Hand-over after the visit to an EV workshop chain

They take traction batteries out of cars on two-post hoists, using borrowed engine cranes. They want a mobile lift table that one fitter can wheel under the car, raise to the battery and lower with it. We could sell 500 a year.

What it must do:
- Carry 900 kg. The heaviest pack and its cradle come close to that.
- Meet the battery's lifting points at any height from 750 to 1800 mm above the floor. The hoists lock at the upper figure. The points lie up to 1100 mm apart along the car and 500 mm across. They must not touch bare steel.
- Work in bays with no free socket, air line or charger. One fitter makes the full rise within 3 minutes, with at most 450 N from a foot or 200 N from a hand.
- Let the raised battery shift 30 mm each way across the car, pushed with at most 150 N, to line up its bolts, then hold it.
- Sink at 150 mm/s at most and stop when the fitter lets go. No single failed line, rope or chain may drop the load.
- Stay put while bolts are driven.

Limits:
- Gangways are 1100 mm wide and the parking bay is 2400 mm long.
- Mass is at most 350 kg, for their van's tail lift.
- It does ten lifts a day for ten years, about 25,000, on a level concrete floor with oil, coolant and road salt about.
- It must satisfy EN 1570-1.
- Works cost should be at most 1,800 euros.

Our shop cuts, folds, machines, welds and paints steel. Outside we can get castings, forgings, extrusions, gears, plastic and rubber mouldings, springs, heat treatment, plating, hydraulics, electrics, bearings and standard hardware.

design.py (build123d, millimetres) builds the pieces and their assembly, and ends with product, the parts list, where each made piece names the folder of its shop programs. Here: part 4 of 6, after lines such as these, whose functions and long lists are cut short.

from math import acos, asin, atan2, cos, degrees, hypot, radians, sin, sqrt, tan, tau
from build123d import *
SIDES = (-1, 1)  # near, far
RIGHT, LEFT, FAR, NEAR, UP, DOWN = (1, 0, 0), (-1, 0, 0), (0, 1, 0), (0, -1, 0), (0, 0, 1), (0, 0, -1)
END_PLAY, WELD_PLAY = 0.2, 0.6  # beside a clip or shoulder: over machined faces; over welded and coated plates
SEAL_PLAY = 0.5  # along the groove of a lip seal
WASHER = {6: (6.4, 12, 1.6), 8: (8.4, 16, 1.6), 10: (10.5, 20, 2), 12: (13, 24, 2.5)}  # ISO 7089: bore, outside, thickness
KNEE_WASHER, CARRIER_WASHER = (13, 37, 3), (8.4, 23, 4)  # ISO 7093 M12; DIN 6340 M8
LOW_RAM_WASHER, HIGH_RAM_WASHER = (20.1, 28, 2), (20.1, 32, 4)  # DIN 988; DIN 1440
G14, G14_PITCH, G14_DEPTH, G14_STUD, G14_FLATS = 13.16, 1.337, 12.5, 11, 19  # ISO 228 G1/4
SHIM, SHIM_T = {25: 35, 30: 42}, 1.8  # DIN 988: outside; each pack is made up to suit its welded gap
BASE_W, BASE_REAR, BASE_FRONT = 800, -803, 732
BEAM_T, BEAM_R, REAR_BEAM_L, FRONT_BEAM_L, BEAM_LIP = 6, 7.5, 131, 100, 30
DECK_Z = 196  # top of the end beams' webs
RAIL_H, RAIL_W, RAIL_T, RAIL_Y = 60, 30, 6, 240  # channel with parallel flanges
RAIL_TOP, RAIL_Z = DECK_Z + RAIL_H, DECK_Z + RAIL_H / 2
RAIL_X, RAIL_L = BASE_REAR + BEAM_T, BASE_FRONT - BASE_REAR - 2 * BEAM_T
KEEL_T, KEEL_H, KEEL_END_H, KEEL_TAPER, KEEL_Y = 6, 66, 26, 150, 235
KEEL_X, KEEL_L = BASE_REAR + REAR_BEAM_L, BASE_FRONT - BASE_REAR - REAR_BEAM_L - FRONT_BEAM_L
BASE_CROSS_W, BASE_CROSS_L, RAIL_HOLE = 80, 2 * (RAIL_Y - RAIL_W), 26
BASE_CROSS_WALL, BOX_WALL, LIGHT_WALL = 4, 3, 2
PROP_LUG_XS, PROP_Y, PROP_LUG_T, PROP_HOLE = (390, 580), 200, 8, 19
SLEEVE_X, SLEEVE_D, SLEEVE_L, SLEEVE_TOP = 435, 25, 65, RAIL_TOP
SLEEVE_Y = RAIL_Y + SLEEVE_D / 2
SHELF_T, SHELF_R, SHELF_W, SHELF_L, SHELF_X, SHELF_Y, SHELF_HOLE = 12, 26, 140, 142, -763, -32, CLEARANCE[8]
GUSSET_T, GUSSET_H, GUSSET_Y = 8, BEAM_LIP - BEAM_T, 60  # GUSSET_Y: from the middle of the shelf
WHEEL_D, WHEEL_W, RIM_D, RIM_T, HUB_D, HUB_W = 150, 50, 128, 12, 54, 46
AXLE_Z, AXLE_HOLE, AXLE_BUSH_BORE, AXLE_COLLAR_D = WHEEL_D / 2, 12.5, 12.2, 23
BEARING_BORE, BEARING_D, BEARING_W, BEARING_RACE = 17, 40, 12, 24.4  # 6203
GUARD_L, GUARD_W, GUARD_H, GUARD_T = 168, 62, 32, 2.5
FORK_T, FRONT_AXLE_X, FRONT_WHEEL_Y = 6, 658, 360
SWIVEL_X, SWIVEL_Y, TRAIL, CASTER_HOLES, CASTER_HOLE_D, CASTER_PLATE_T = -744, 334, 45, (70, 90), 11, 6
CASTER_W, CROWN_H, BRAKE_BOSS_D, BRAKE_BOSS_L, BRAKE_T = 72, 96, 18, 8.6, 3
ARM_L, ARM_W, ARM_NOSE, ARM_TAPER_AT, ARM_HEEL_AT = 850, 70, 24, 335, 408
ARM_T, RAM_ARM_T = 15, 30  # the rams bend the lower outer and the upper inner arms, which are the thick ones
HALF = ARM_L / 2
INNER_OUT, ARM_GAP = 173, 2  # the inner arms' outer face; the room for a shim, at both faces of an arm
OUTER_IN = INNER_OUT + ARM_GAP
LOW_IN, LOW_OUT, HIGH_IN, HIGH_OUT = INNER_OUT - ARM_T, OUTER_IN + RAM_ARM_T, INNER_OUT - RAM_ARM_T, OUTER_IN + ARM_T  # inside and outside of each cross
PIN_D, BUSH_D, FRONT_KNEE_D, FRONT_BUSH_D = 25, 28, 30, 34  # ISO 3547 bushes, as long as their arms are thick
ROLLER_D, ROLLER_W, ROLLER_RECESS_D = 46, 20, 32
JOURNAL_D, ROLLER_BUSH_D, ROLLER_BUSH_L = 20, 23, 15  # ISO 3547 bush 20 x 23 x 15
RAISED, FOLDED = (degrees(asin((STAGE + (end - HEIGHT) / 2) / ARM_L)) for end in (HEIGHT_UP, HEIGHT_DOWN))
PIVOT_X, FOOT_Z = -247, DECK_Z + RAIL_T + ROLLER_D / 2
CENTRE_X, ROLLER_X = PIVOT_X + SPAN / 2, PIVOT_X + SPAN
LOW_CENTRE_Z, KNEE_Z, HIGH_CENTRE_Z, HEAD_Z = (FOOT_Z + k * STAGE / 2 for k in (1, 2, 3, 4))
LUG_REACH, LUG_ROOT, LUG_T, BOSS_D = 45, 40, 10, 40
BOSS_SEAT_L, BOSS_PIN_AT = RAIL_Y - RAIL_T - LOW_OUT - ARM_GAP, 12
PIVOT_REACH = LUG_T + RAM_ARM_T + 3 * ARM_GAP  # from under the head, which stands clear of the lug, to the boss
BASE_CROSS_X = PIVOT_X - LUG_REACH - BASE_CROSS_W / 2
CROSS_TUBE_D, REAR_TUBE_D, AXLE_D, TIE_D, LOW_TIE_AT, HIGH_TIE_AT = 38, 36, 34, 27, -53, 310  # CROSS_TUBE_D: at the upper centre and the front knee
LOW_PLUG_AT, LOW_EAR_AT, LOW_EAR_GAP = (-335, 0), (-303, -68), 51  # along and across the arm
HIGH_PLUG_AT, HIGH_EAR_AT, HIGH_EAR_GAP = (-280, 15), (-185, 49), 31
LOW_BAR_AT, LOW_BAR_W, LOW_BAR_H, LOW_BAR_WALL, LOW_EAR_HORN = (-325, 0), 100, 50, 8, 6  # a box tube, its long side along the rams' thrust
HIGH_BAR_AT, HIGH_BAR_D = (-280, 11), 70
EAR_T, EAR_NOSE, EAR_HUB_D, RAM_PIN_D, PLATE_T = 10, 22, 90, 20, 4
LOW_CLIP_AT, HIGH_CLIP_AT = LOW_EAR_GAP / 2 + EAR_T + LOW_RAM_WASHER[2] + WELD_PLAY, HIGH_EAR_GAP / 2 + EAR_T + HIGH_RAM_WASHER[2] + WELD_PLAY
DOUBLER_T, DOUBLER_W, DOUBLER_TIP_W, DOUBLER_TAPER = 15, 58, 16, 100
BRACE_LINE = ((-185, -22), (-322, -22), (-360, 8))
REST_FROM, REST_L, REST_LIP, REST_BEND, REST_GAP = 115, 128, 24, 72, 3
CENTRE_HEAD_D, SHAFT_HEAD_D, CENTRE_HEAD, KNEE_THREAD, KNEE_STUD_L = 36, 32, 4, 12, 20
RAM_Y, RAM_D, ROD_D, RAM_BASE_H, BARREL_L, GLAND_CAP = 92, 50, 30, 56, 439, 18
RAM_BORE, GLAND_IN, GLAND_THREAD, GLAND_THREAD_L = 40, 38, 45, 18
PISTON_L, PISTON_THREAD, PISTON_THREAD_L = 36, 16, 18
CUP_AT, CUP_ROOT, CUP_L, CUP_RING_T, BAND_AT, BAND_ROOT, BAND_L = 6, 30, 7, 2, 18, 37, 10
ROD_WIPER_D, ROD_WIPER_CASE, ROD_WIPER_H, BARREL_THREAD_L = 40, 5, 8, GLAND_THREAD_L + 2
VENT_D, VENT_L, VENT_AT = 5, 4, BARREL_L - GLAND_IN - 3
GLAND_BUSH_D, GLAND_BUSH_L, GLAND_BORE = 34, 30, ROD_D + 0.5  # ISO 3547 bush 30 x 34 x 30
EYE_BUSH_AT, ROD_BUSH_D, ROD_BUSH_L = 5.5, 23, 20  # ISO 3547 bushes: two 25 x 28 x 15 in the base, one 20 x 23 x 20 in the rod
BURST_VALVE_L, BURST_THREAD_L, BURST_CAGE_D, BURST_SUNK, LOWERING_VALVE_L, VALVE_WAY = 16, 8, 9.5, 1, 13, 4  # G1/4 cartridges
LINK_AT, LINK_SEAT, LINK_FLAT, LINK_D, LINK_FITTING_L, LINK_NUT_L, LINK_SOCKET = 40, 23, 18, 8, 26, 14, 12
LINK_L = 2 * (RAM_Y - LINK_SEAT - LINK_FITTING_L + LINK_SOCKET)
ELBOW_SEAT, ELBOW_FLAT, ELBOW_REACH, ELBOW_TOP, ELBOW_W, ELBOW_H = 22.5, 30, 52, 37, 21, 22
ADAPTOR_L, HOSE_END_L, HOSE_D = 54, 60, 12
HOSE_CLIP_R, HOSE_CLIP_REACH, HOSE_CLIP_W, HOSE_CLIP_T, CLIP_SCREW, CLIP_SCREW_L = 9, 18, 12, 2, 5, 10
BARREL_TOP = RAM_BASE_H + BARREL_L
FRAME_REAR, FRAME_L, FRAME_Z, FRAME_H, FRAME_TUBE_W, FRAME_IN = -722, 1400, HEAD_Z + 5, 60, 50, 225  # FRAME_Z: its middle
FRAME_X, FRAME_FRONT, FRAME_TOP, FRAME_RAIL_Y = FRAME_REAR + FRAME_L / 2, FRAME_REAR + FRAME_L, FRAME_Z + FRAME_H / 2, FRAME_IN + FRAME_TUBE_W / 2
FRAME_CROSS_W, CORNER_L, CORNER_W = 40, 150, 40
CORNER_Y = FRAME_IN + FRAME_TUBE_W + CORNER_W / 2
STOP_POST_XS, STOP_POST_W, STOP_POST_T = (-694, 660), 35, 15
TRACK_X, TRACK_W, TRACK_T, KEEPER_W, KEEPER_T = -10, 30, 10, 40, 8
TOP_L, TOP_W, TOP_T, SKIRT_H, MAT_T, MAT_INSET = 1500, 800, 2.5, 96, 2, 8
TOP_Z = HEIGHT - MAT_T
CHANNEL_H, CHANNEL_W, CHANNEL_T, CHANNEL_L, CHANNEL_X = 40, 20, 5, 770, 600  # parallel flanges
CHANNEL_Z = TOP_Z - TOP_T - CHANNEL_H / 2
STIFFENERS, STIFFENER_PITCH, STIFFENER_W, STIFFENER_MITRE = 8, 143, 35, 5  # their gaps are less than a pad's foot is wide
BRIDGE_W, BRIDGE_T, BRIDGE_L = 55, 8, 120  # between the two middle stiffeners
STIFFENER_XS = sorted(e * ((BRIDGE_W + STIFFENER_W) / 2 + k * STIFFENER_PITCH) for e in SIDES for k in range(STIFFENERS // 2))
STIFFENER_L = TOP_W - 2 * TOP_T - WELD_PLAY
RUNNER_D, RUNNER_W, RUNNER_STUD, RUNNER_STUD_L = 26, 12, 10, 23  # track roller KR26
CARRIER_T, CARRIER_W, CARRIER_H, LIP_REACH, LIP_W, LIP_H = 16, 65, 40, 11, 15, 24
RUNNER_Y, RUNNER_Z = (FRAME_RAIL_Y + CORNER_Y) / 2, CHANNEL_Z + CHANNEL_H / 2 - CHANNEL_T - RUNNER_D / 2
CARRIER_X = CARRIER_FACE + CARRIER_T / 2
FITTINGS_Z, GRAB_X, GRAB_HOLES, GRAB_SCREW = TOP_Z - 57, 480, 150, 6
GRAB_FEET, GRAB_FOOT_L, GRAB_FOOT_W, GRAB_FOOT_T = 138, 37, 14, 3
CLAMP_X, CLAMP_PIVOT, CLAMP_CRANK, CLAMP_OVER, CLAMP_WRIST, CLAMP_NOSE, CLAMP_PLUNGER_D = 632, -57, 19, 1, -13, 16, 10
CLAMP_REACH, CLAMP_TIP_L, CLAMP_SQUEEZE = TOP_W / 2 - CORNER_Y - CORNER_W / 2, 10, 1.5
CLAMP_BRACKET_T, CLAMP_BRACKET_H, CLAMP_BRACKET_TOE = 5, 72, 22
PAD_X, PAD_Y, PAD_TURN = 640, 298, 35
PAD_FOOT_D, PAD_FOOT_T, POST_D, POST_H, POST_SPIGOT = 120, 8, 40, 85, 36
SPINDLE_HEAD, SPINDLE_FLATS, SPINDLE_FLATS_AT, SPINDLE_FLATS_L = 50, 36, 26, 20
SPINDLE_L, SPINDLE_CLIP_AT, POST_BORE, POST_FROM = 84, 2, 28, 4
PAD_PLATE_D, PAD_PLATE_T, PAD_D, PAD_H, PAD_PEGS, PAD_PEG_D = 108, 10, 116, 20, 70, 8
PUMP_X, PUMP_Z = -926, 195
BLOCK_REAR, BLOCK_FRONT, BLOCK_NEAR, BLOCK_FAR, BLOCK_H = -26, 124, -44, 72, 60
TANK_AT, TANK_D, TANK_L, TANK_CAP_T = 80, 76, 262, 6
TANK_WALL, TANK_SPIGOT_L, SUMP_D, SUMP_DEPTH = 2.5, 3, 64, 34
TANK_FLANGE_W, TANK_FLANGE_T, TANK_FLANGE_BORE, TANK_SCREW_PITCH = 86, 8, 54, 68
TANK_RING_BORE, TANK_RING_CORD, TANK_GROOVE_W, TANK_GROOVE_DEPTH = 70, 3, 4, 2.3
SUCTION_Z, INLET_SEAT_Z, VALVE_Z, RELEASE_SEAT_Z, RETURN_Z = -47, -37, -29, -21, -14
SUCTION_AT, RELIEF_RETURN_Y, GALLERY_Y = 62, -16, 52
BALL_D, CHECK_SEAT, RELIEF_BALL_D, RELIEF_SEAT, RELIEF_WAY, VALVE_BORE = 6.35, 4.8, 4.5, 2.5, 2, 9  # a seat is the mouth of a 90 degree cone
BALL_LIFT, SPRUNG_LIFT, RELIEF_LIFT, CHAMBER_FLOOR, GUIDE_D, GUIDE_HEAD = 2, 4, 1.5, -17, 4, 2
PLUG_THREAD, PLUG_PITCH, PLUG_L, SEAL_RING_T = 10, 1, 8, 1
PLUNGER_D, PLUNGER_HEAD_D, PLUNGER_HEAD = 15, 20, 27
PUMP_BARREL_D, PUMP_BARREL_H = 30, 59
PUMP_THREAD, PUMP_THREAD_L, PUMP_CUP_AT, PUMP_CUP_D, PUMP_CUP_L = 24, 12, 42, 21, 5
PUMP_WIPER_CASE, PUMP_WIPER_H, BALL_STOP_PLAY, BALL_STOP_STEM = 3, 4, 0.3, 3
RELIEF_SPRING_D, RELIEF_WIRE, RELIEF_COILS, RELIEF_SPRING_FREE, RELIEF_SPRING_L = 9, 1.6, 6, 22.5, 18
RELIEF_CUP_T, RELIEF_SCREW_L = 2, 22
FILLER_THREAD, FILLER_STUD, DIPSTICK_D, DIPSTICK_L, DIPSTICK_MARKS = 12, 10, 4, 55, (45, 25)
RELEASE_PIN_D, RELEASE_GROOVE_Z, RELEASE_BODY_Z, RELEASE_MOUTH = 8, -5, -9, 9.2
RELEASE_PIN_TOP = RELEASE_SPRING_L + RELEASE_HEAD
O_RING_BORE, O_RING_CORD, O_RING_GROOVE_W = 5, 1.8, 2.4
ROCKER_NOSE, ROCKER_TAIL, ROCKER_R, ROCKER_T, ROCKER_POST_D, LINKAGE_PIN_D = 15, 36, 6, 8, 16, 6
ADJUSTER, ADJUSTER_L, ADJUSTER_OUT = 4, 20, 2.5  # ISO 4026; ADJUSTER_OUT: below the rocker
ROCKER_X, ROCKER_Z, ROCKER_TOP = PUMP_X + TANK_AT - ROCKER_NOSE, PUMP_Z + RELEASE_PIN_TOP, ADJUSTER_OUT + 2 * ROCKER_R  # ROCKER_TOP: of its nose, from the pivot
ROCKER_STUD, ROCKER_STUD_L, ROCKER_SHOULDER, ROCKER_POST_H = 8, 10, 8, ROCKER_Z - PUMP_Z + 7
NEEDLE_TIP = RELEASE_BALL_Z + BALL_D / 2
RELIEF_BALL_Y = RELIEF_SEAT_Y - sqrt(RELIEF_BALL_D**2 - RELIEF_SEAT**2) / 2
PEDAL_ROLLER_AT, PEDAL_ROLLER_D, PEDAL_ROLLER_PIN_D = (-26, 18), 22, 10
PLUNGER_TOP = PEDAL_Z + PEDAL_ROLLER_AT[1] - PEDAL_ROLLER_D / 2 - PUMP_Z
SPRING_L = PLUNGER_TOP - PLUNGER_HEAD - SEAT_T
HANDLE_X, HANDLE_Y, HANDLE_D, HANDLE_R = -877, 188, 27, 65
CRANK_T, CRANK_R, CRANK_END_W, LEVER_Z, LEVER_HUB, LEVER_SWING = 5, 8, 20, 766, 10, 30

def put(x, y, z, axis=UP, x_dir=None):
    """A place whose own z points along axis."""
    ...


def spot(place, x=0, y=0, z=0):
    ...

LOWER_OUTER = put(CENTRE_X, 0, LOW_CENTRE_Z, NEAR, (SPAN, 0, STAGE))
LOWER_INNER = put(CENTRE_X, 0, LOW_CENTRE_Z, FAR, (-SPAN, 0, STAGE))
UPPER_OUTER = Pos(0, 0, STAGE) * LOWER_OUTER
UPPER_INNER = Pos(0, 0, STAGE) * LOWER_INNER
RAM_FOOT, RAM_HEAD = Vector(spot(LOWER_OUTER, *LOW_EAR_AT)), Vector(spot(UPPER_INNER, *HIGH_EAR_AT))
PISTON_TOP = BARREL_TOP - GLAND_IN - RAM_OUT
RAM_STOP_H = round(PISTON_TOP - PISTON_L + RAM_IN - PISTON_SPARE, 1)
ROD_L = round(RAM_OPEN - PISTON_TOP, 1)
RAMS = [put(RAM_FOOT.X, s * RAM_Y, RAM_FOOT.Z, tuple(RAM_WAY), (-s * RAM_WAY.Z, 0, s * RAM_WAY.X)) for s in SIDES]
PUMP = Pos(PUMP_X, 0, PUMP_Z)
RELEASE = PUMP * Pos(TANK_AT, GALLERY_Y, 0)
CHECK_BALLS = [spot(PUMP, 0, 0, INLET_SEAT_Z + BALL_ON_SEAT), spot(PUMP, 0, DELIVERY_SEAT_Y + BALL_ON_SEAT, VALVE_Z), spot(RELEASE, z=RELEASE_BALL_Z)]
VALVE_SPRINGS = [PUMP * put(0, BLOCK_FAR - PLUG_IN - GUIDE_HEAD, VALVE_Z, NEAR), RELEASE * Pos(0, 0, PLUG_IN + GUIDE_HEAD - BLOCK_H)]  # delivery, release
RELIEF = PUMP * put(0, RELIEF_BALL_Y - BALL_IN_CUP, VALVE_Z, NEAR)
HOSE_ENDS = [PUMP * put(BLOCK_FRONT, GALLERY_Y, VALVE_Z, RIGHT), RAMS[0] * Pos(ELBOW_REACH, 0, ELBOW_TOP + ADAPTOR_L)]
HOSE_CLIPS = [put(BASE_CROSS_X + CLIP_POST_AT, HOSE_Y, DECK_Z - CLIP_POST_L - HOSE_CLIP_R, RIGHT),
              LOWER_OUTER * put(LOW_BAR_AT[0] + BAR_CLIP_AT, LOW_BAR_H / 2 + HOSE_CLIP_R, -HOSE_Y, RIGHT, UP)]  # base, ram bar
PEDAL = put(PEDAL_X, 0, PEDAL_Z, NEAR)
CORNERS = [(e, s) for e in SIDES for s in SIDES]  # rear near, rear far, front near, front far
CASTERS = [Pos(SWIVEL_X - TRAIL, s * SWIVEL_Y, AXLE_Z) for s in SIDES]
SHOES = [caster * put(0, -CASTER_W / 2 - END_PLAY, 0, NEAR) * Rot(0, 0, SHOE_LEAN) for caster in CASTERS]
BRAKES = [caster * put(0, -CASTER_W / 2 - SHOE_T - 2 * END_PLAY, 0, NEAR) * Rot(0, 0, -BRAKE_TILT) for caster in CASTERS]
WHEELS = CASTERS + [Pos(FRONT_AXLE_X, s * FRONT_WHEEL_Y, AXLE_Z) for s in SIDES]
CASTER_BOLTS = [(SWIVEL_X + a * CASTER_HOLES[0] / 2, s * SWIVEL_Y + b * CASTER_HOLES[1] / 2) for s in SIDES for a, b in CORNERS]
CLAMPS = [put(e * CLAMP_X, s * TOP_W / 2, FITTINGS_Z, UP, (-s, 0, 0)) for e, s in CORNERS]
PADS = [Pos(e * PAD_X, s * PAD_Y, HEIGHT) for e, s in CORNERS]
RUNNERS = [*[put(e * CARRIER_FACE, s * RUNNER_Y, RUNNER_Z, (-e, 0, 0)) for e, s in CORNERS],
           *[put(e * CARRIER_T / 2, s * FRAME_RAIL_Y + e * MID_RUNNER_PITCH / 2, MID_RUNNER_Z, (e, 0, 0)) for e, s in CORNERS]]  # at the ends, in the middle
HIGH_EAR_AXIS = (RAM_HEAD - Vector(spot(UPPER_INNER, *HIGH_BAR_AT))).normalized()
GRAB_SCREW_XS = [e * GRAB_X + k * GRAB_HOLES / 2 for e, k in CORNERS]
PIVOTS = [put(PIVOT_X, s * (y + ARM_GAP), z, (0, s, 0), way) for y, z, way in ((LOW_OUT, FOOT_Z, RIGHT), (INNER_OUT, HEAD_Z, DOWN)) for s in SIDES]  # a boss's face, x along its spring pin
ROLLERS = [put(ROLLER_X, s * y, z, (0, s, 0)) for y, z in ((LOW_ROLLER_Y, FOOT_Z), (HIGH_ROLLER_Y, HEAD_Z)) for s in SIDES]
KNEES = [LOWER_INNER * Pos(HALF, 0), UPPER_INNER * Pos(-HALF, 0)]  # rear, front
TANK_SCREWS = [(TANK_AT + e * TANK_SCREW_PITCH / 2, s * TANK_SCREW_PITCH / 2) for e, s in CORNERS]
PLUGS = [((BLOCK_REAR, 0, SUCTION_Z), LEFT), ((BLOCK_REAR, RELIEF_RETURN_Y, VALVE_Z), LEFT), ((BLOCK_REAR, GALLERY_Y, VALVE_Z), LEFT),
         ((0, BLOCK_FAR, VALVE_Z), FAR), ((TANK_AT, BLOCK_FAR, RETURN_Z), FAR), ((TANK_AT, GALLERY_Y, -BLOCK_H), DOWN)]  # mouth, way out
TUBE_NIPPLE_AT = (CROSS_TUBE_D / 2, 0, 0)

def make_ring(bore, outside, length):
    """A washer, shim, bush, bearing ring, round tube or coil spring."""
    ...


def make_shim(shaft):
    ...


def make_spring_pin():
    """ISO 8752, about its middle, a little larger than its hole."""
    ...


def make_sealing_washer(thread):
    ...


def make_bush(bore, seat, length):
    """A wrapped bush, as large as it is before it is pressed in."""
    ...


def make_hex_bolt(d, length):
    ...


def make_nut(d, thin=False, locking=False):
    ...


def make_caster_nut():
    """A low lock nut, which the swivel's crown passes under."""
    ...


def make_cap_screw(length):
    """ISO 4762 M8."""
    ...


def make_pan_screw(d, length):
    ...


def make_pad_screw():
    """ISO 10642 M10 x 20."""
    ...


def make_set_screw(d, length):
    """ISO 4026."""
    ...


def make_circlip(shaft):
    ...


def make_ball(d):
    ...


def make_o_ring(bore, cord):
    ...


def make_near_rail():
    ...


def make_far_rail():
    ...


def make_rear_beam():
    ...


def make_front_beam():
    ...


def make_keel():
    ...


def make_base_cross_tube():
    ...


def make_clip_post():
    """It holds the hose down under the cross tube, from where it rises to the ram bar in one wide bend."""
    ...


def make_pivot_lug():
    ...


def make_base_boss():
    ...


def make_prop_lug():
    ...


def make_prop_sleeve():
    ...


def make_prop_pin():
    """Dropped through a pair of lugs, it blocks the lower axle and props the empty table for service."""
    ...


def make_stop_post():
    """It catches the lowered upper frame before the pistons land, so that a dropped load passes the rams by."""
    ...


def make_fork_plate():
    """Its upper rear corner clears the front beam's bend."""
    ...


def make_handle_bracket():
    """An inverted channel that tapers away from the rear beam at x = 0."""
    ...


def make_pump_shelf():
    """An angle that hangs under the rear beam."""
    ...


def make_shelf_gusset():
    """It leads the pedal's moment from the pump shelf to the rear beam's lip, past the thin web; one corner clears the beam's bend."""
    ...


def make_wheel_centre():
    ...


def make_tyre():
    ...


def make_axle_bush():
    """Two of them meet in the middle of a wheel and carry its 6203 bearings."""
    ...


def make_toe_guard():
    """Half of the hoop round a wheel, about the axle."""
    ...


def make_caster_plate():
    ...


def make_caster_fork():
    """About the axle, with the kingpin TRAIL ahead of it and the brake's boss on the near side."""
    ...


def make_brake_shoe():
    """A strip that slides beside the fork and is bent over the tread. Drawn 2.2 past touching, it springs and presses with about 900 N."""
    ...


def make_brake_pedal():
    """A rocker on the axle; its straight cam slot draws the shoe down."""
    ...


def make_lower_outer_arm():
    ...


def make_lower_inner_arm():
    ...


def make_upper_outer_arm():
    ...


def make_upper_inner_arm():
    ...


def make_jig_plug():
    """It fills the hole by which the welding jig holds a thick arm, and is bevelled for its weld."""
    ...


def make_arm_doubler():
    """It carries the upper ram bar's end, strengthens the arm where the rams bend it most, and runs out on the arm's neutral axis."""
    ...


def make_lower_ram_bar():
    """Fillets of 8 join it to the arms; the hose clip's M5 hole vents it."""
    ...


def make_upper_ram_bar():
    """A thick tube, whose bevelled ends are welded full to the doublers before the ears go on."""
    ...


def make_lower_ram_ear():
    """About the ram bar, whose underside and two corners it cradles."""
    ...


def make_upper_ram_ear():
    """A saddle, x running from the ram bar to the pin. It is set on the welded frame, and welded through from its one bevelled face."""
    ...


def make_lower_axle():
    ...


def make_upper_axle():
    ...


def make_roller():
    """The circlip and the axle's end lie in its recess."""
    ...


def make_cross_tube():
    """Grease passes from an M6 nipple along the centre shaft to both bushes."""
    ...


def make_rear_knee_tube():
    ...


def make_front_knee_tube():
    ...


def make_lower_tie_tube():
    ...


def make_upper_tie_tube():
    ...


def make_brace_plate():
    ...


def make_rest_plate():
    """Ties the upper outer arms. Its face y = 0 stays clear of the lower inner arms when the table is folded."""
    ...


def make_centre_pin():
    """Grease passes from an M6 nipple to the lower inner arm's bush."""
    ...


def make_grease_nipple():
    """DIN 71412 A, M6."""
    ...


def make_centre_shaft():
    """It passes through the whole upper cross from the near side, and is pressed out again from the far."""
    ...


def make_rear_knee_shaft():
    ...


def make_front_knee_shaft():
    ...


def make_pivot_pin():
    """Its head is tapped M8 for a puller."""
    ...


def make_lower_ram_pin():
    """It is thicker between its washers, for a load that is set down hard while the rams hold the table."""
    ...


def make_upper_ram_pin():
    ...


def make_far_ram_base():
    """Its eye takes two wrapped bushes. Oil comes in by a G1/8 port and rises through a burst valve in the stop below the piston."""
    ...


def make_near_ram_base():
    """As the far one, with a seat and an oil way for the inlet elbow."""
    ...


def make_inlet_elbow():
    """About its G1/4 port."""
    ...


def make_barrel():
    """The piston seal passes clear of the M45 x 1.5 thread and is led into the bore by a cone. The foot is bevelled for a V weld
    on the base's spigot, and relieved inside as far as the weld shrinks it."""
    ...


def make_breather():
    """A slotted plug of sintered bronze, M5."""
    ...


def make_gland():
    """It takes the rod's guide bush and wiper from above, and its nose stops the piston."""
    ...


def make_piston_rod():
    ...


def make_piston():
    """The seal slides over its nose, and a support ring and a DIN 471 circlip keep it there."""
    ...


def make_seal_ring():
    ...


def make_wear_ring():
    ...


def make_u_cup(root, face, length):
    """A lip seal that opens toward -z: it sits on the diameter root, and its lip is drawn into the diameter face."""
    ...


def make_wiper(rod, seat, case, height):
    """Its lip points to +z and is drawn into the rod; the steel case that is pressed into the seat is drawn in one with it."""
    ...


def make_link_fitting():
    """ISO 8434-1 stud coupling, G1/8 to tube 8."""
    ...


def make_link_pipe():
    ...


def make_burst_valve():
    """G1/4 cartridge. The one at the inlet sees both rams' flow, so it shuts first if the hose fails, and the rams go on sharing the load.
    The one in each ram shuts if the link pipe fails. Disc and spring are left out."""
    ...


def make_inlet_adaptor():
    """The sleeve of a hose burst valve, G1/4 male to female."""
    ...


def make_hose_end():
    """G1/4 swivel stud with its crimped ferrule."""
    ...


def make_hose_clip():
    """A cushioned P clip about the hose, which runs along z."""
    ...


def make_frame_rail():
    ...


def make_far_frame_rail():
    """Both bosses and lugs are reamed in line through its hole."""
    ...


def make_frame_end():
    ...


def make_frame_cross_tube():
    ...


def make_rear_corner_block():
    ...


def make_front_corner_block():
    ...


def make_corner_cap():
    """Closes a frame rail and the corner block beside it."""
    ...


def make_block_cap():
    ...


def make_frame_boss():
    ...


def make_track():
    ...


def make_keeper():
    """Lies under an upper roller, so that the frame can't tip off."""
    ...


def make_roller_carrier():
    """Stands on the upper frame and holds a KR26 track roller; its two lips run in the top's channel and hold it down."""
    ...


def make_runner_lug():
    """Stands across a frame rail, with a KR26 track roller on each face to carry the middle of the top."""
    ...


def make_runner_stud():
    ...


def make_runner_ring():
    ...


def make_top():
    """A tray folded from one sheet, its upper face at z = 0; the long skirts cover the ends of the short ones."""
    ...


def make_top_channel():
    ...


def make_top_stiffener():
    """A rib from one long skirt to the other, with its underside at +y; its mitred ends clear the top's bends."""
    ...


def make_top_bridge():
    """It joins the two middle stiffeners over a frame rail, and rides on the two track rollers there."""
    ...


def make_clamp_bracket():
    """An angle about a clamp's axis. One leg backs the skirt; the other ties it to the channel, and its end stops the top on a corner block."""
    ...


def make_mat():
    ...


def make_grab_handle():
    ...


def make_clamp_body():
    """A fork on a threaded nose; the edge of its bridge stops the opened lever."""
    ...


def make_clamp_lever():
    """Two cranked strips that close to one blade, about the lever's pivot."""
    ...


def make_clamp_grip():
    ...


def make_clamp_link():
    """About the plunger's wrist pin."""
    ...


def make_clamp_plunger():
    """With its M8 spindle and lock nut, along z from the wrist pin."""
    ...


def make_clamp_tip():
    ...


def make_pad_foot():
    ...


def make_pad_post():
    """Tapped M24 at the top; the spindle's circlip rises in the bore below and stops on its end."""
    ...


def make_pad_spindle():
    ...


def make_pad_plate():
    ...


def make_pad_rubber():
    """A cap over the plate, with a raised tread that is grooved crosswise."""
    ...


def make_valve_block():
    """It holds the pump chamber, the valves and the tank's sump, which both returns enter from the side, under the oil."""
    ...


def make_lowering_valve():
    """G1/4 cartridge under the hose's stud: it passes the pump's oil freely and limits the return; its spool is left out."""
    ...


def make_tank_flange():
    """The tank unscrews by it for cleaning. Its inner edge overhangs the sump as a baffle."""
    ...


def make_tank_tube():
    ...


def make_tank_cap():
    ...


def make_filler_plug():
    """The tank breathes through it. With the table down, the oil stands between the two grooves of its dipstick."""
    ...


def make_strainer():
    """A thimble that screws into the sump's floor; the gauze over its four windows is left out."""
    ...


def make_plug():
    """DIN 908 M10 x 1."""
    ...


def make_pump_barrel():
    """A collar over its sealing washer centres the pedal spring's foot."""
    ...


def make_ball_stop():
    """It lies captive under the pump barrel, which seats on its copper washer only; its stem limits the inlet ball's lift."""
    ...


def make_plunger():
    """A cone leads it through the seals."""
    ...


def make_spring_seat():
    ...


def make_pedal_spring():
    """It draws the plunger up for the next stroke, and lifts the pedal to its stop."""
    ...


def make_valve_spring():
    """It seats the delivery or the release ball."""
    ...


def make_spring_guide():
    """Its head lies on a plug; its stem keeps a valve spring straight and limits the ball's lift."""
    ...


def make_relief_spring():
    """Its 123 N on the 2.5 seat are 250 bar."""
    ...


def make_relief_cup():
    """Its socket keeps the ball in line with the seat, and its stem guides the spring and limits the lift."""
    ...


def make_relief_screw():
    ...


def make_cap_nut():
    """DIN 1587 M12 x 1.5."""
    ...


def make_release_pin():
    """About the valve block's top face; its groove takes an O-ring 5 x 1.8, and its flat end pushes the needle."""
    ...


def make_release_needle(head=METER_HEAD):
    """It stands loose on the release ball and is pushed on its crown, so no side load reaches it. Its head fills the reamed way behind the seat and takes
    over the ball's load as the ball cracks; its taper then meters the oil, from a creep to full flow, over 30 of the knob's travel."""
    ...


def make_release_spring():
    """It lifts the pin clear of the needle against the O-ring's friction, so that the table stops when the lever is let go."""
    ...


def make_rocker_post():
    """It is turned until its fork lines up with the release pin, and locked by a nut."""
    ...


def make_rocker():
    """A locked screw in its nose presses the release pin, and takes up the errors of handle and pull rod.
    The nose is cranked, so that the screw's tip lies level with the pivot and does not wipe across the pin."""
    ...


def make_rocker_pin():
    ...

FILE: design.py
if __name__ == "__main__":
    def copies(piece, places):
        return [place * piece for place in places]

    def both(place, y):
        """A place moved y to the near side and to the far side."""
        return [Pos(0, s * y, 0) * place for s in SIDES]

    def outward(x, y, z):
        """Two places at y each side of the middle, whose z points away from it."""
        return [put(x, s * y, z, (0, s, 0)) for s in SIDES]

    def inward(x, y, z):
        return [put(x, s * y, z, (0, -s, 0)) for s in SIDES]

    def beside_rams(pin, y):
        return [Pos(0, s * RAM_Y, 0) * place for s in SIDES for place in outward(pin.X, y, pin.Z)]

    bearing_places = [wheel * place for wheel in WHEELS for place in inward(0, HUB_W / 2, 0)]
    knee_faces = outward(PIVOT_X, HIGH_OUT, KNEE_Z) + outward(ROLLER_X, LOW_OUT, KNEE_Z)
    centre_faces = inward(CENTRE_X, LOW_IN, LOW_CENTRE_Z) + [put(CENTRE_X, HIGH_OUT, HIGH_CENTRE_Z, FAR)]
    spring_pins = [boss * put(0, 0, BOSS_PIN_AT, RIGHT) for boss in PIVOTS] + [knee * put(0, 0, 0, FAR) for knee in KNEES]
    tube_nipple = UPPER_INNER * put(*TUBE_NIPPLE_AT, RIGHT) * Pos(0, 0, 1)
    jig_holes = [(spot(LOWER_OUTER, *LOW_PLUG_AT), LOW_OUT), (spot(UPPER_INNER, *HIGH_PLUG_AT), INNER_OUT)]
    saddles = [put(*spot(UPPER_INNER, *HIGH_BAR_AT, s * RAM_Y), (0, -s, 0), tuple(HIGH_EAR_AXIS)) for s in SIDES]  # bevels toward the middle
    plug_places = [PUMP * put(*at, way) for at, way in PLUGS]
    inlet = RAMS[0] * Pos(ELBOW_REACH, 0, ELBOW_TOP)
    pistons = [ram * Pos(0, 0, PISTON_TOP - PISTON_L) for ram in RAMS]
    carrier_seats = [put(e * CARRIER_X, s * y, FRAME_TOP - BOX_WALL, DOWN) for e, s in CORNERS for y in (FRAME_RAIL_Y, CORNER_Y)]
    pad_heads = [pad * Pos(0, 0, POST_H + SPINDLE_HEAD) for pad in PADS]
    pedal_roller = PEDAL * Pos(*PEDAL_ROLLER_AT)
    rod_eyes = [(ROCKER_Z, ROCKER_T), (LEVER_Z, CRANK_T)]

    assembly = Compound(children=[
        put(RAIL_X, -RAIL_Y, RAIL_Z, RIGHT) * make_near_rail(),  # Near rail-1
        put(RAIL_X, RAIL_Y, RAIL_Z, RIGHT) * make_far_rail(),  # Far rail-1
        put(BASE_REAR, 0, DECK_Z) * make_rear_beam(),  # Rear beam-1
        put(BASE_FRONT, 0, DECK_Z, UP, LEFT) * make_front_beam(),  # Front beam-1
        *copies(make_keel(), both(put(KEEL_X, 0, DECK_Z, NEAR), KEEL_Y)),  # Keel
        put(BASE_CROSS_X, BASE_CROSS_L / 2, RAIL_Z, NEAR) * make_base_cross_tube(),  # Base cross tube-1
        put(*spot(HOSE_CLIPS[0], HOSE_CLIP_REACH, HOSE_CLIP_R)) * make_clip_post(),  # Clip post-1
        *copies(make_pivot_lug(), [put(*spot(boss, z=ARM_GAP + LUG_T / 2 - PIVOT_REACH), NEAR) for boss in PIVOTS]),  # Pivot lug
        *copies(make_base_boss(), PIVOTS[:2]),  # Base boss
        *copies(make_prop_lug(), [put(x, s * PROP_Y, RAIL_Z + k * (RAIL_H + PROP_LUG_T) / 2, UP, (s, 0, 0)) for s in SIDES for x in PROP_LUG_XS for k in SIDES]),  # Prop lug
        *copies(make_prop_sleeve(), both(put(SLEEVE_X, 0, SLEEVE_TOP - SLEEVE_L), SLEEVE_Y)),  # Prop sleeve
        *copies(make_prop_pin(), both(put(SLEEVE_X, 0, SLEEVE_TOP), SLEEVE_Y)),  # Prop pin
        *copies(make_fork_plate(), [wheel * place for wheel in WHEELS[2:] for place in both(put(0, 0, 0, NEAR), (GUARD_W + FORK_T) / 2)]),  # Fork plate
        *copies(make_stop_post(), [put(x, s * (RAIL_Y + STOP_POST_W / 2), DECK_Z) for x in STOP_POST_XS for s in SIDES]),  # Stop post
        *copies(make_handle_bracket(), both(put(BASE_REAR, 0, RAIL_TOP), HANDLE_Y)),  # Handle bracket
        put(SHELF_X, SHELF_Y, PUMP_Z - BLOCK_H) * make_pump_shelf(),  # Pump shelf-1
        *copies(make_shelf_gusset(), both(put(SHELF_X, SHELF_Y, DECK_Z - BEAM_T, NEAR), GUSSET_Y)),  # Shelf gusset

        *copies(make_wheel_centre(), [wheel * put(0, 0, 0, NEAR) for wheel in WHEELS]),  # Wheel centre
        *copies(make_tyre(), [wheel * put(0, 0, 0, NEAR) for wheel in WHEELS]),  # Tyre
        *copies(make_ring(BEARING_RACE + 0.4, BEARING_D, BEARING_W), bearing_places),  # Bearing outer ring
        *copies(make_ring(BEARING_BORE, BEARING_RACE, BEARING_W), bearing_places),  # Bearing inner ring
        *copies(make_axle_bush(), [wheel * place for wheel in WHEELS for place in outward(0, 0, 0)]),  # Axle bush
        *copies(make_toe_guard(), [wheel * Rot(0, 0, turn) for wheel in WHEELS for turn in (0, 180)]),  # Toe guard
        *copies(make_caster_plate(), both(put(SWIVEL_X, 0, DECK_Z - BEAM_T), SWIVEL_Y)),  # Caster plate
        *copies(make_caster_fork(), CASTERS),  # Caster fork
        *copies(make_brake_shoe(), SHOES),  # Brake shoe
        *copies(make_brake_pedal(), BRAKES),  # Brake pedal
        *copies(make_ring(*WASHER[12]), [caster * put(0, -CASTER_W / 2 - BRAKE_BOSS_L, 0, NEAR) for caster in CASTERS]),  # Brake washer
        *copies(make_hex_bolt(12, 100), [caster * put(0, -CASTER_W / 2 - BRAKE_BOSS_L - WASHER[12][2], 0, NEAR) for caster in CASTERS]),  # Caster axle bolt
        *copies(make_hex_bolt(12, 90), [wheel * put(0, s * (GUARD_W / 2 + FORK_T), 0, (0, s, 0)) for wheel, s in zip(WHEELS[2:], SIDES)]),  # Front axle bolt
        *copies(make_nut(12, locking=True), [caster * put(0, CASTER_W / 2, 0, FAR) for caster in CASTERS] + inward(FRONT_AXLE_X, FRONT_WHEEL_Y - GUARD_W / 2 - FORK_T, AXLE_Z)),  # Axle nut
        *copies(make_ring(*WASHER[10]), [put(x, y, DECK_Z) for x, y in CASTER_BOLTS]),  # Caster washer
        *copies(make_hex_bolt(10, 25), [put(x, y, DECK_Z + WASHER[10][2]) for x, y in CASTER_BOLTS]),  # Caster bolt
        *copies(make_caster_nut(), [put(x, y, DECK_Z - BEAM_T - CASTER_PLATE_T, DOWN) for x, y in CASTER_BOLTS]),  # Caster nut

        *copies(make_lower_outer_arm(), both(LOWER_OUTER, OUTER_IN + RAM_ARM_T / 2)),  # Lower outer arm
        *copies(make_lower_inner_arm(), both(LOWER_INNER, INNER_OUT - ARM_T / 2)),  # Lower inner arm
        *copies(make_upper_outer_arm(), both(UPPER_OUTER, OUTER_IN + ARM_T / 2)),  # Upper outer arm
        *copies(make_upper_inner_arm(), both(UPPER_INNER, INNER_OUT - RAM_ARM_T / 2)),  # Upper inner arm
        *copies(make_arm_doubler(), both(UPPER_INNER, HIGH_IN - DOUBLER_T / 2)),  # Arm doubler
        *copies(make_jig_plug(), [place for (x, _, z), y in jig_holes for place in outward(x, y + 1, z)]),  # Jig plug
        LOWER_OUTER * Pos(*LOW_BAR_AT, -OUTER_IN) * make_lower_ram_bar(),  # Lower ram bar-1
        UPPER_INNER * Pos(*HIGH_BAR_AT) * make_upper_ram_bar(),  # Upper ram bar-1
        *copies(make_lower_ram_ear(), [ear for ram in both(LOWER_OUTER * Pos(*LOW_BAR_AT), RAM_Y) for ear in both(ram, (LOW_EAR_GAP + EAR_T) / 2)]),  # Lower ram ear
        *copies(make_upper_ram_ear(), [ear for ram in saddles for ear in both(ram, (HIGH_EAR_GAP + EAR_T) / 2)]),  # Upper ram ear
        put(ROLLER_X, 0, FOOT_Z, FAR) * make_lower_axle(),  # Lower axle-1
        put(ROLLER_X, 0, HEAD_Z, FAR) * make_upper_axle(),  # Upper axle-1
        UPPER_INNER * make_cross_tube(),  # Cross tube-1
        KNEES[0] * make_rear_knee_tube(),  # Rear knee tube-1
        KNEES[1] * make_front_knee_tube(),  # Front knee tube-1
        LOWER_INNER * put(LOW_TIE_AT, 0, -LOW_IN, UP, LEFT) * make_lower_tie_tube(),  # Lower tie tube-1
        UPPER_INNER * put(HIGH_TIE_AT, 0, -HIGH_IN, UP, LEFT) * make_upper_tie_tube(),  # Upper tie tube-1
        LOWER_INNER * Pos(*BRACE_LINE[0]) * make_brace_plate(),  # Brace plate-1
        UPPER_OUTER * Pos(-HALF, 0) * Rot(0, 0, -2 * FOLDED) * Pos(REST_FROM, ARM_W / 2 + REST_GAP) * make_rest_plate(),  # Rest plate-1
        *copies(make_bush(PIN_D, BUSH_D, ARM_T), outward(CENTRE_X, LOW_IN, LOW_CENTRE_Z) + outward(PIVOT_X, OUTER_IN, KNEE_Z)),  # Arm bush
        *copies(make_bush(PIN_D, BUSH_D, RAM_ARM_T), outward(PIVOT_X, OUTER_IN, FOOT_Z) + outward(CENTRE_X, HIGH_IN, HIGH_CENTRE_Z) + outward(PIVOT_X, HIGH_IN, HEAD_Z)),  # Long arm bush
        *copies(make_bush(FRONT_KNEE_D, FRONT_BUSH_D, RAM_ARM_T), outward(ROLLER_X, OUTER_IN, KNEE_Z)),  # Front knee bush
        *copies(make_shim(PIN_D), [place for x, z in ((CENTRE_X, LOW_CENTRE_Z), (CENTRE_X, HIGH_CENTRE_Z), (PIVOT_X, KNEE_Z)) for place in inward(x, OUTER_IN, z)]),  # Shim
        *copies(make_shim(PIN_D), centre_faces + knee_faces[:2]),  # End shim
        *copies(make_shim(FRONT_KNEE_D), inward(ROLLER_X, OUTER_IN, KNEE_Z) + knee_faces[2:]),  # Front knee shim
        *copies(make_shim(PIN_D), [boss * Pos(0, 0, -z) for boss in PIVOTS for z in (SHIM_T, RAM_ARM_T + 2 * ARM_GAP)]),  # Pivot shim
        *copies(make_centre_pin(), inward(CENTRE_X, LOW_OUT, LOW_CENTRE_Z)),  # Centre pin
        put(CENTRE_X, -HIGH_OUT, HIGH_CENTRE_Z, FAR) * make_centre_shaft(),  # Centre shaft-1
        *copies(make_circlip(PIN_D), [face * Pos(0, 0, ARM_GAP) for face in centre_faces]),  # Centre circlip
        *copies(make_grease_nipple(), outward(CENTRE_X, LOW_OUT + CENTRE_HEAD, LOW_CENTRE_Z) + [face * Pos(0, 0, ARM_GAP + KNEE_STUD_L) for face in knee_faces] + [tube_nipple]),  # Grease nipple
        KNEES[0] * make_rear_knee_shaft(),  # Rear knee shaft-1
        KNEES[1] * make_front_knee_shaft(),  # Front knee shaft-1
        *copies(make_ring(*KNEE_WASHER), [face * Pos(0, 0, ARM_GAP) for face in knee_faces]),  # Knee washer
        *copies(make_nut(12, locking=True), [face * Pos(0, 0, ARM_GAP + KNEE_WASHER[2]) for face in knee_faces]),  # Knee nut
        *copies(make_pivot_pin(), [boss * Pos(0, 0, -PIVOT_REACH) for boss in PIVOTS]),  # Pivot pin
        *copies(make_spring_pin(), spring_pins),  # Spring pin
        *copies(make_roller(), ROLLERS),  # Roller
        *copies(make_bush(JOURNAL_D, ROLLER_BUSH_D, ROLLER_BUSH_L), ROLLERS),  # Roller bush
        *copies(make_circlip(JOURNAL_D), [roller * Pos(0, 0, ROLLER_BUSH_L + END_PLAY) for roller in ROLLERS]),  # Roller circlip

        RAMS[0] * make_near_ram_base(),  # Near ram base-1
        RAMS[1] * make_far_ram_base(),  # Far ram base-1
        *copies(make_barrel(), [ram * Pos(0, 0, RAM_BASE_H) for ram in RAMS]),  # Barrel
        *copies(make_bush(PIN_D, BUSH_D, ARM_T), beside_rams(RAM_FOOT, EYE_BUSH_AT)),  # Ram eye bush
        *copies(make_breather(), [ram * put(0, RAM_D / 2, RAM_BASE_H + VENT_AT, FAR) for ram in RAMS]),  # Ram breather
        *copies(make_gland(), [ram * Pos(0, 0, BARREL_TOP) for ram in RAMS]),  # Gland
        *copies(make_bush(ROD_D, GLAND_BUSH_D, GLAND_BUSH_L), [ram * put(0, 0, BARREL_TOP + GLAND_CAP - ROD_WIPER_CASE, DOWN) for ram in RAMS]),  # Gland bush
        *copies(make_wiper(ROD_D, ROD_WIPER_D, ROD_WIPER_CASE, ROD_WIPER_H), [ram * Pos(0, 0, BARREL_TOP + GLAND_CAP - ROD_WIPER_CASE) for ram in RAMS]),  # Rod wiper
        *copies(make_piston_rod(), [ram * Pos(0, 0, PISTON_TOP) for ram in RAMS]),  # Piston rod
        *copies(make_bush(RAM_PIN_D, ROD_BUSH_D, ROD_BUSH_L), [ram * put(0, -ROD_BUSH_L / 2, PISTON_TOP + ROD_L, FAR) for ram in RAMS]),  # Rod eye bush
        *copies(make_piston(), pistons),  # Piston
        *copies(make_u_cup(CUP_ROOT, RAM_BORE, CUP_L), [piston * Pos(0, 0, CUP_AT + SEAL_PLAY) for piston in pistons]),  # Piston seal
        *copies(make_seal_ring(), [piston * put(0, 0, CUP_AT, DOWN) for piston in pistons]),  # Seal ring
        *copies(make_circlip(CUP_ROOT), [piston * put(0, 0, CUP_AT - CUP_RING_T, DOWN) for piston in pistons]),  # Piston circlip
        *copies(make_wear_ring(), [piston * Pos(0, 0, BAND_AT) for piston in pistons]),  # Wear ring
        *copies(make_lower_ram_pin(), both(put(*RAM_FOOT, FAR), RAM_Y)),  # Lower ram pin
        *copies(make_ring(*LOW_RAM_WASHER), beside_rams(RAM_FOOT, LOW_EAR_GAP / 2 + EAR_T)),  # Lower ram washer
        *copies(make_circlip(RAM_PIN_D), beside_rams(RAM_FOOT, LOW_CLIP_AT)),  # Lower ram circlip
        *copies(make_upper_ram_pin(), both(put(*RAM_HEAD, FAR), RAM_Y)),  # Upper ram pin
        *copies(make_ring(*HIGH_RAM_WASHER), beside_rams(RAM_HEAD, HIGH_EAR_GAP / 2 + EAR_T)),  # Ram washer
        *copies(make_circlip(RAM_PIN_D), beside_rams(RAM_HEAD, HIGH_CLIP_AT)),  # Upper ram circlip
        *copies(make_link_fitting(), [ram * put(0, LINK_SEAT, LINK_AT, FAR) for ram in RAMS]),  # Link fitting
        RAMS[0] * put(0, RAM_Y - LINK_L / 2, LINK_AT, FAR) * make_link_pipe(),  # Link pipe-1
        inlet * make_inlet_elbow(),  # Inlet elbow-1
        inlet * make_inlet_adaptor(),  # Inlet adaptor-1
        inlet * put(0, 0, ADAPTOR_L - G14_DEPTH, DOWN) * make_burst_valve(),  # Inlet burst valve-1
        *copies(make_burst_valve(), [ram * Pos(0, 0, RAM_STOP_H - BURST_SUNK - BURST_VALVE_L) for ram in RAMS]),  # Burst valve
        *copies(make_hose_end(), HOSE_ENDS),  # Hose end
        *copies(make_hose_clip(), HOSE_CLIPS),  # Hose clip
        *copies(make_pan_screw(CLIP_SCREW, CLIP_SCREW_L), [clip * put(HOSE_CLIP_REACH, HOSE_CLIP_R - HOSE_CLIP_T, 0, NEAR) for clip in HOSE_CLIPS]),  # Clip screw

        put(FRAME_REAR, -FRAME_RAIL_Y, FRAME_Z, RIGHT) * make_frame_rail(),  # Frame rail-1
        put(FRAME_REAR, FRAME_RAIL_Y, FRAME_Z, RIGHT) * make_far_frame_rail(),  # Far frame rail-1
        *copies(make_frame_end(), [put(x, FRAME_IN, FRAME_Z, NEAR) for x in (FRAME_REAR + FRAME_TUBE_W / 2, FRAME_FRONT - FRAME_TUBE_W / 2)]),  # Frame end
        put(PIVOT_X - LUG_REACH - FRAME_CROSS_W / 2, FRAME_IN, FRAME_Z, NEAR) * make_frame_cross_tube(),  # Frame cross tube-1
        *copies(make_rear_corner_block(), both(put(FRAME_REAR, 0, FRAME_Z, RIGHT), CORNER_Y)),  # Rear corner block
        *copies(make_front_corner_block(), both(put(FRAME_FRONT - CORNER_L, 0, FRAME_Z, RIGHT), CORNER_Y)),  # Front corner block
        *copies(make_corner_cap(), [put(FRAME_X + e * FRAME_L / 2, s * (FRAME_RAIL_Y + CORNER_W / 2), FRAME_Z, (e, 0, 0)) for e, s in CORNERS]),  # Corner cap
        *copies(make_block_cap(), [put(FRAME_X + e * (FRAME_L / 2 - CORNER_L), s * CORNER_Y, FRAME_Z, (-e, 0, 0)) for e, s in CORNERS]),  # Block cap
        *copies(make_frame_boss(), PIVOTS[2:]),  # Frame boss
        *copies(make_track(), both(put(TRACK_X, 0, HEAD_Z + ROLLER_D / 2), FRAME_IN - TRACK_W / 2)),  # Track
        *copies(make_keeper(), both(put(TRACK_X, 0, FRAME_Z - FRAME_H / 2), FRAME_IN - TRACK_W + KEEPER_W / 2)),  # Keeper
        *copies(make_roller_carrier(), [put(e * CARRIER_X, s * RUNNER_Y, FRAME_TOP, UP, (-e, 0, 0)) for e, s in CORNERS]),  # Roller carrier
        *copies(make_ring(*CARRIER_WASHER), carrier_seats),  # Carrier washer
        *copies(make_cap_screw(20), [seat * Pos(0, 0, CARRIER_WASHER[2]) for seat in carrier_seats]),  # Carrier screw
        *copies(make_runner_lug(), both(put(0, 0, FRAME_TOP), FRAME_RAIL_Y)),  # Runner lug
        *copies(make_runner_stud(), RUNNERS),  # Runner stud
        *copies(make_runner_ring(), RUNNERS),  # Runner ring
        *copies(make_nut(RUNNER_STUD, thin=True), [runner * put(0, 0, -CARRIER_T, DOWN) for runner in RUNNERS]),  # Runner nut
        put(0, 0, TOP_Z) * make_top(),  # Top-1
        *copies(make_top_channel(), [put(e * CHANNEL_X, e * CHANNEL_L / 2, CHANNEL_Z, (0, -e, 0), (e, 0, 0)) for e in SIDES]),  # Top channel
        *copies(make_top_stiffener(), [put(x, -STIFFENER_L / 2, TOP_Z - TOP_T - STIFFENER_W / 2, FAR) for x in STIFFENER_XS]),  # Top stiffener
        *copies(make_top_bridge(), both(put(0, 0, TOP_Z - TOP_T - BRIDGE_T / 2, FAR), FRAME_RAIL_Y)),  # Top bridge
        *copies(make_clamp_bracket(), [put(e * CLAMP_X, s * (TOP_W / 2 - TOP_T), FITTINGS_Z, (0, 0, -e * s), (e, 0, 0)) for e, s in CORNERS]),  # Clamp bracket
        put(0, 0, TOP_Z) * make_mat(),  # Mat-1
        *copies(make_grab_handle(), [place for e in SIDES for place in outward(e * GRAB_X, TOP_W / 2, FITTINGS_Z)]),  # Grab handle
        *copies(make_pan_screw(GRAB_SCREW, 16), [place for x in GRAB_SCREW_XS for place in outward(x, TOP_W / 2 + GRAB_FOOT_T, FITTINGS_Z)]),  # Grab screw
        *copies(make_nut(GRAB_SCREW, locking=True), [place for x in GRAB_SCREW_XS for place in inward(x, TOP_W / 2 - TOP_T, FITTINGS_Z)]),  # Grab nut
        *copies(make_clamp_body(), CLAMPS),  # Clamp body
        *copies(make_clamp_lever(), [clamp * Pos(0, CLAMP_PIVOT, 0) for clamp in CLAMPS]),  # Clamp lever
        *copies(make_clamp_grip(), [clamp * Pos(0, CLAMP_PIVOT, 0) for clamp in CLAMPS]),  # Clamp grip
        *copies(make_clamp_link(), [clamp * Pos(0, CLAMP_WRIST, 0) for clamp in CLAMPS]),  # Clamp link
        *copies(make_clamp_plunger(), [clamp * put(0, CLAMP_WRIST, 0, FAR) for clamp in CLAMPS]),  # Clamp plunger
        *copies(make_clamp_tip(), [clamp * put(0, CLAMP_REACH - CLAMP_TIP_L, 0, FAR) for clamp in CLAMPS]),  # Clamp tip
        *copies(make_nut(CLAMP_NOSE, thin=True), [clamp * put(0, TOP_T + CLAMP_BRACKET_T, 0, FAR) for clamp in CLAMPS]),  # Clamp nut

        *copies(make_pad_foot(), PADS),  # Pad foot
        *copies(make_pad_post(), PADS),  # Pad post
        *copies(make_pad_spindle(), [pad * Pos(0, 0, POST_H) * Rot(0, 0, PAD_TURN) for pad in PADS]),  # Pad spindle
        *copies(make_circlip(JOURNAL_D), [pad * Pos(0, 0, POST_H - SPINDLE_L + SPINDLE_CLIP_AT) for pad in PADS]),  # Pad circlip
        *copies(make_pad_plate(), pad_heads),  # Pad plate
        *copies(make_pad_screw(), [head * Pos(0, 0, PAD_PLATE_T) for head in pad_heads]),  # Pad screw
        *copies(make_pad_rubber(), pad_heads),  # Pad rubber

        PUMP * make_valve_block(),  # Valve block-1
        HOSE_ENDS[0] * put(0, 0, -G14_DEPTH, DOWN) * make_lowering_valve(),  # Lowering valve-1
        PUMP * Pos(TANK_AT, 0, -TANK_GROOVE_DEPTH / 2) * make_o_ring(TANK_RING_BORE, TANK_RING_CORD),  # Tank O-ring-1
        PUMP * Pos(TANK_AT, 0, 0) * make_tank_flange(),  # Tank flange-1
        *copies(make_cap_screw(20), [PUMP * Pos(x, y, TANK_FLANGE_T) for x, y in TANK_SCREWS]),  # Tank screw
        PUMP * Pos(TANK_AT, 0, TANK_FLANGE_T) * make_tank_tube(),  # Tank tube-1
        PUMP * Pos(TANK_AT, 0, TANK_L) * make_tank_cap(),  # Tank cap-1
        PUMP * Pos(TANK_AT, 0, TANK_L + TANK_CAP_T + SEAL_RING_T) * make_filler_plug(),  # Filler plug-1
        *copies(make_sealing_washer(FILLER_THREAD), [PUMP * Pos(TANK_AT, 0, TANK_L + TANK_CAP_T), PUMP * put(0, BLOCK_NEAR, VALVE_Z, NEAR)]),  # Cap washer
        PUMP * Pos(SUCTION_AT, 0, -SUMP_DEPTH) * make_strainer(),  # Strainer-1
        *copies(make_sealing_washer(PLUG_THREAD), plug_places),  # Plug washer
        *copies(make_plug(), [place * Pos(0, 0, SEAL_RING_T) for place in plug_places]),  # Plug
        PUMP * make_sealing_washer(PUMP_THREAD),  # Barrel washer-1
        PUMP * Pos(0, 0, CHAMBER_FLOOR) * make_ball_stop(),  # Ball stop-1
        PUMP * make_pump_barrel(),  # Pump barrel-1
        PUMP * Pos(0, 0, PUMP_CUP_AT + SEAL_PLAY) * make_u_cup(PUMP_CUP_D, PLUNGER_D, PUMP_CUP_L),  # Plunger seal-1
        PUMP * Pos(0, 0, PUMP_BARREL_H - PUMP_WIPER_H) * make_wiper(PLUNGER_D, PUMP_CUP_D, PUMP_WIPER_CASE, PUMP_WIPER_H),  # Plunger wiper-1
        PUMP * Pos(0, 0, PLUNGER_TOP) * make_plunger(),  # Plunger-1
        PUMP * Pos(0, 0, SPRING_L) * make_spring_seat(),  # Spring seat-1
        PUMP * make_pedal_spring(),  # Pedal spring-1
        *copies(make_ball(BALL_D), [Pos(centre) for centre in CHECK_BALLS]),  # Check ball
        *copies(make_valve_spring(), VALVE_SPRINGS),  # Valve spring
        *copies(make_spring_guide(), VALVE_SPRINGS),  # Spring guide
        PUMP * Pos(0, RELIEF_BALL_Y, VALVE_Z) * make_ball(RELIEF_BALL_D),  # Relief ball-1
        RELIEF * make_relief_cup(),  # Relief cup-1
        RELIEF * Pos(0, 0, RELIEF_CUP_T) * make_relief_spring(),  # Relief spring-1
        RELIEF * Pos(0, 0, RELIEF_CUP_T + RELIEF_SPRING_L) * make_relief_screw(),  # Relief screw-1
        PUMP * put(0, BLOCK_NEAR - SEAL_RING_T, VALVE_Z, NEAR) * make_cap_nut(),  # Relief cap nut-1
        RELEASE * Pos(0, 0, NEEDLE_TIP) * make_release_needle(),  # Release needle-1
        RELEASE * make_release_pin(),  # Release pin-1
        RELEASE * make_release_spring(),  # Release spring-1
        RELEASE * Pos(0, 0, RELEASE_GROOVE_Z) * make_o_ring(O_RING_BORE, O_RING_CORD),  # Release O-ring-1
        put(ROCKER_X, GALLERY_Y, PUMP_Z) * make_rocker_post(),  # Rocker post-1
        put(ROCKER_X, GALLERY_Y, PUMP_Z) * make_nut(ROCKER_STUD, thin=True),  # Post nut-1
        put(ROCKER_X, GALLERY_Y, ROCKER_Z, NEAR) * make_rocker(),  # Rocker-1
        RELEASE * Pos(0, 0, RELEASE_PIN_TOP + ADJUSTER_L) * make_set_screw(ADJUSTER, ADJUSTER_L),  # Adjusting screw-1
        put(ROCKER_X + ROCKER_NOSE, GALLERY_Y, ROCKER_Z + ROCKER_TOP) * make_nut(ADJUSTER),  # Adjusting nut-1
        put(ROCKER_X, GALLERY_Y + ROCKER_POST_D / 2, ROCKER_Z, NEAR) * make_rocker_pin(),  # Rocker pin-1
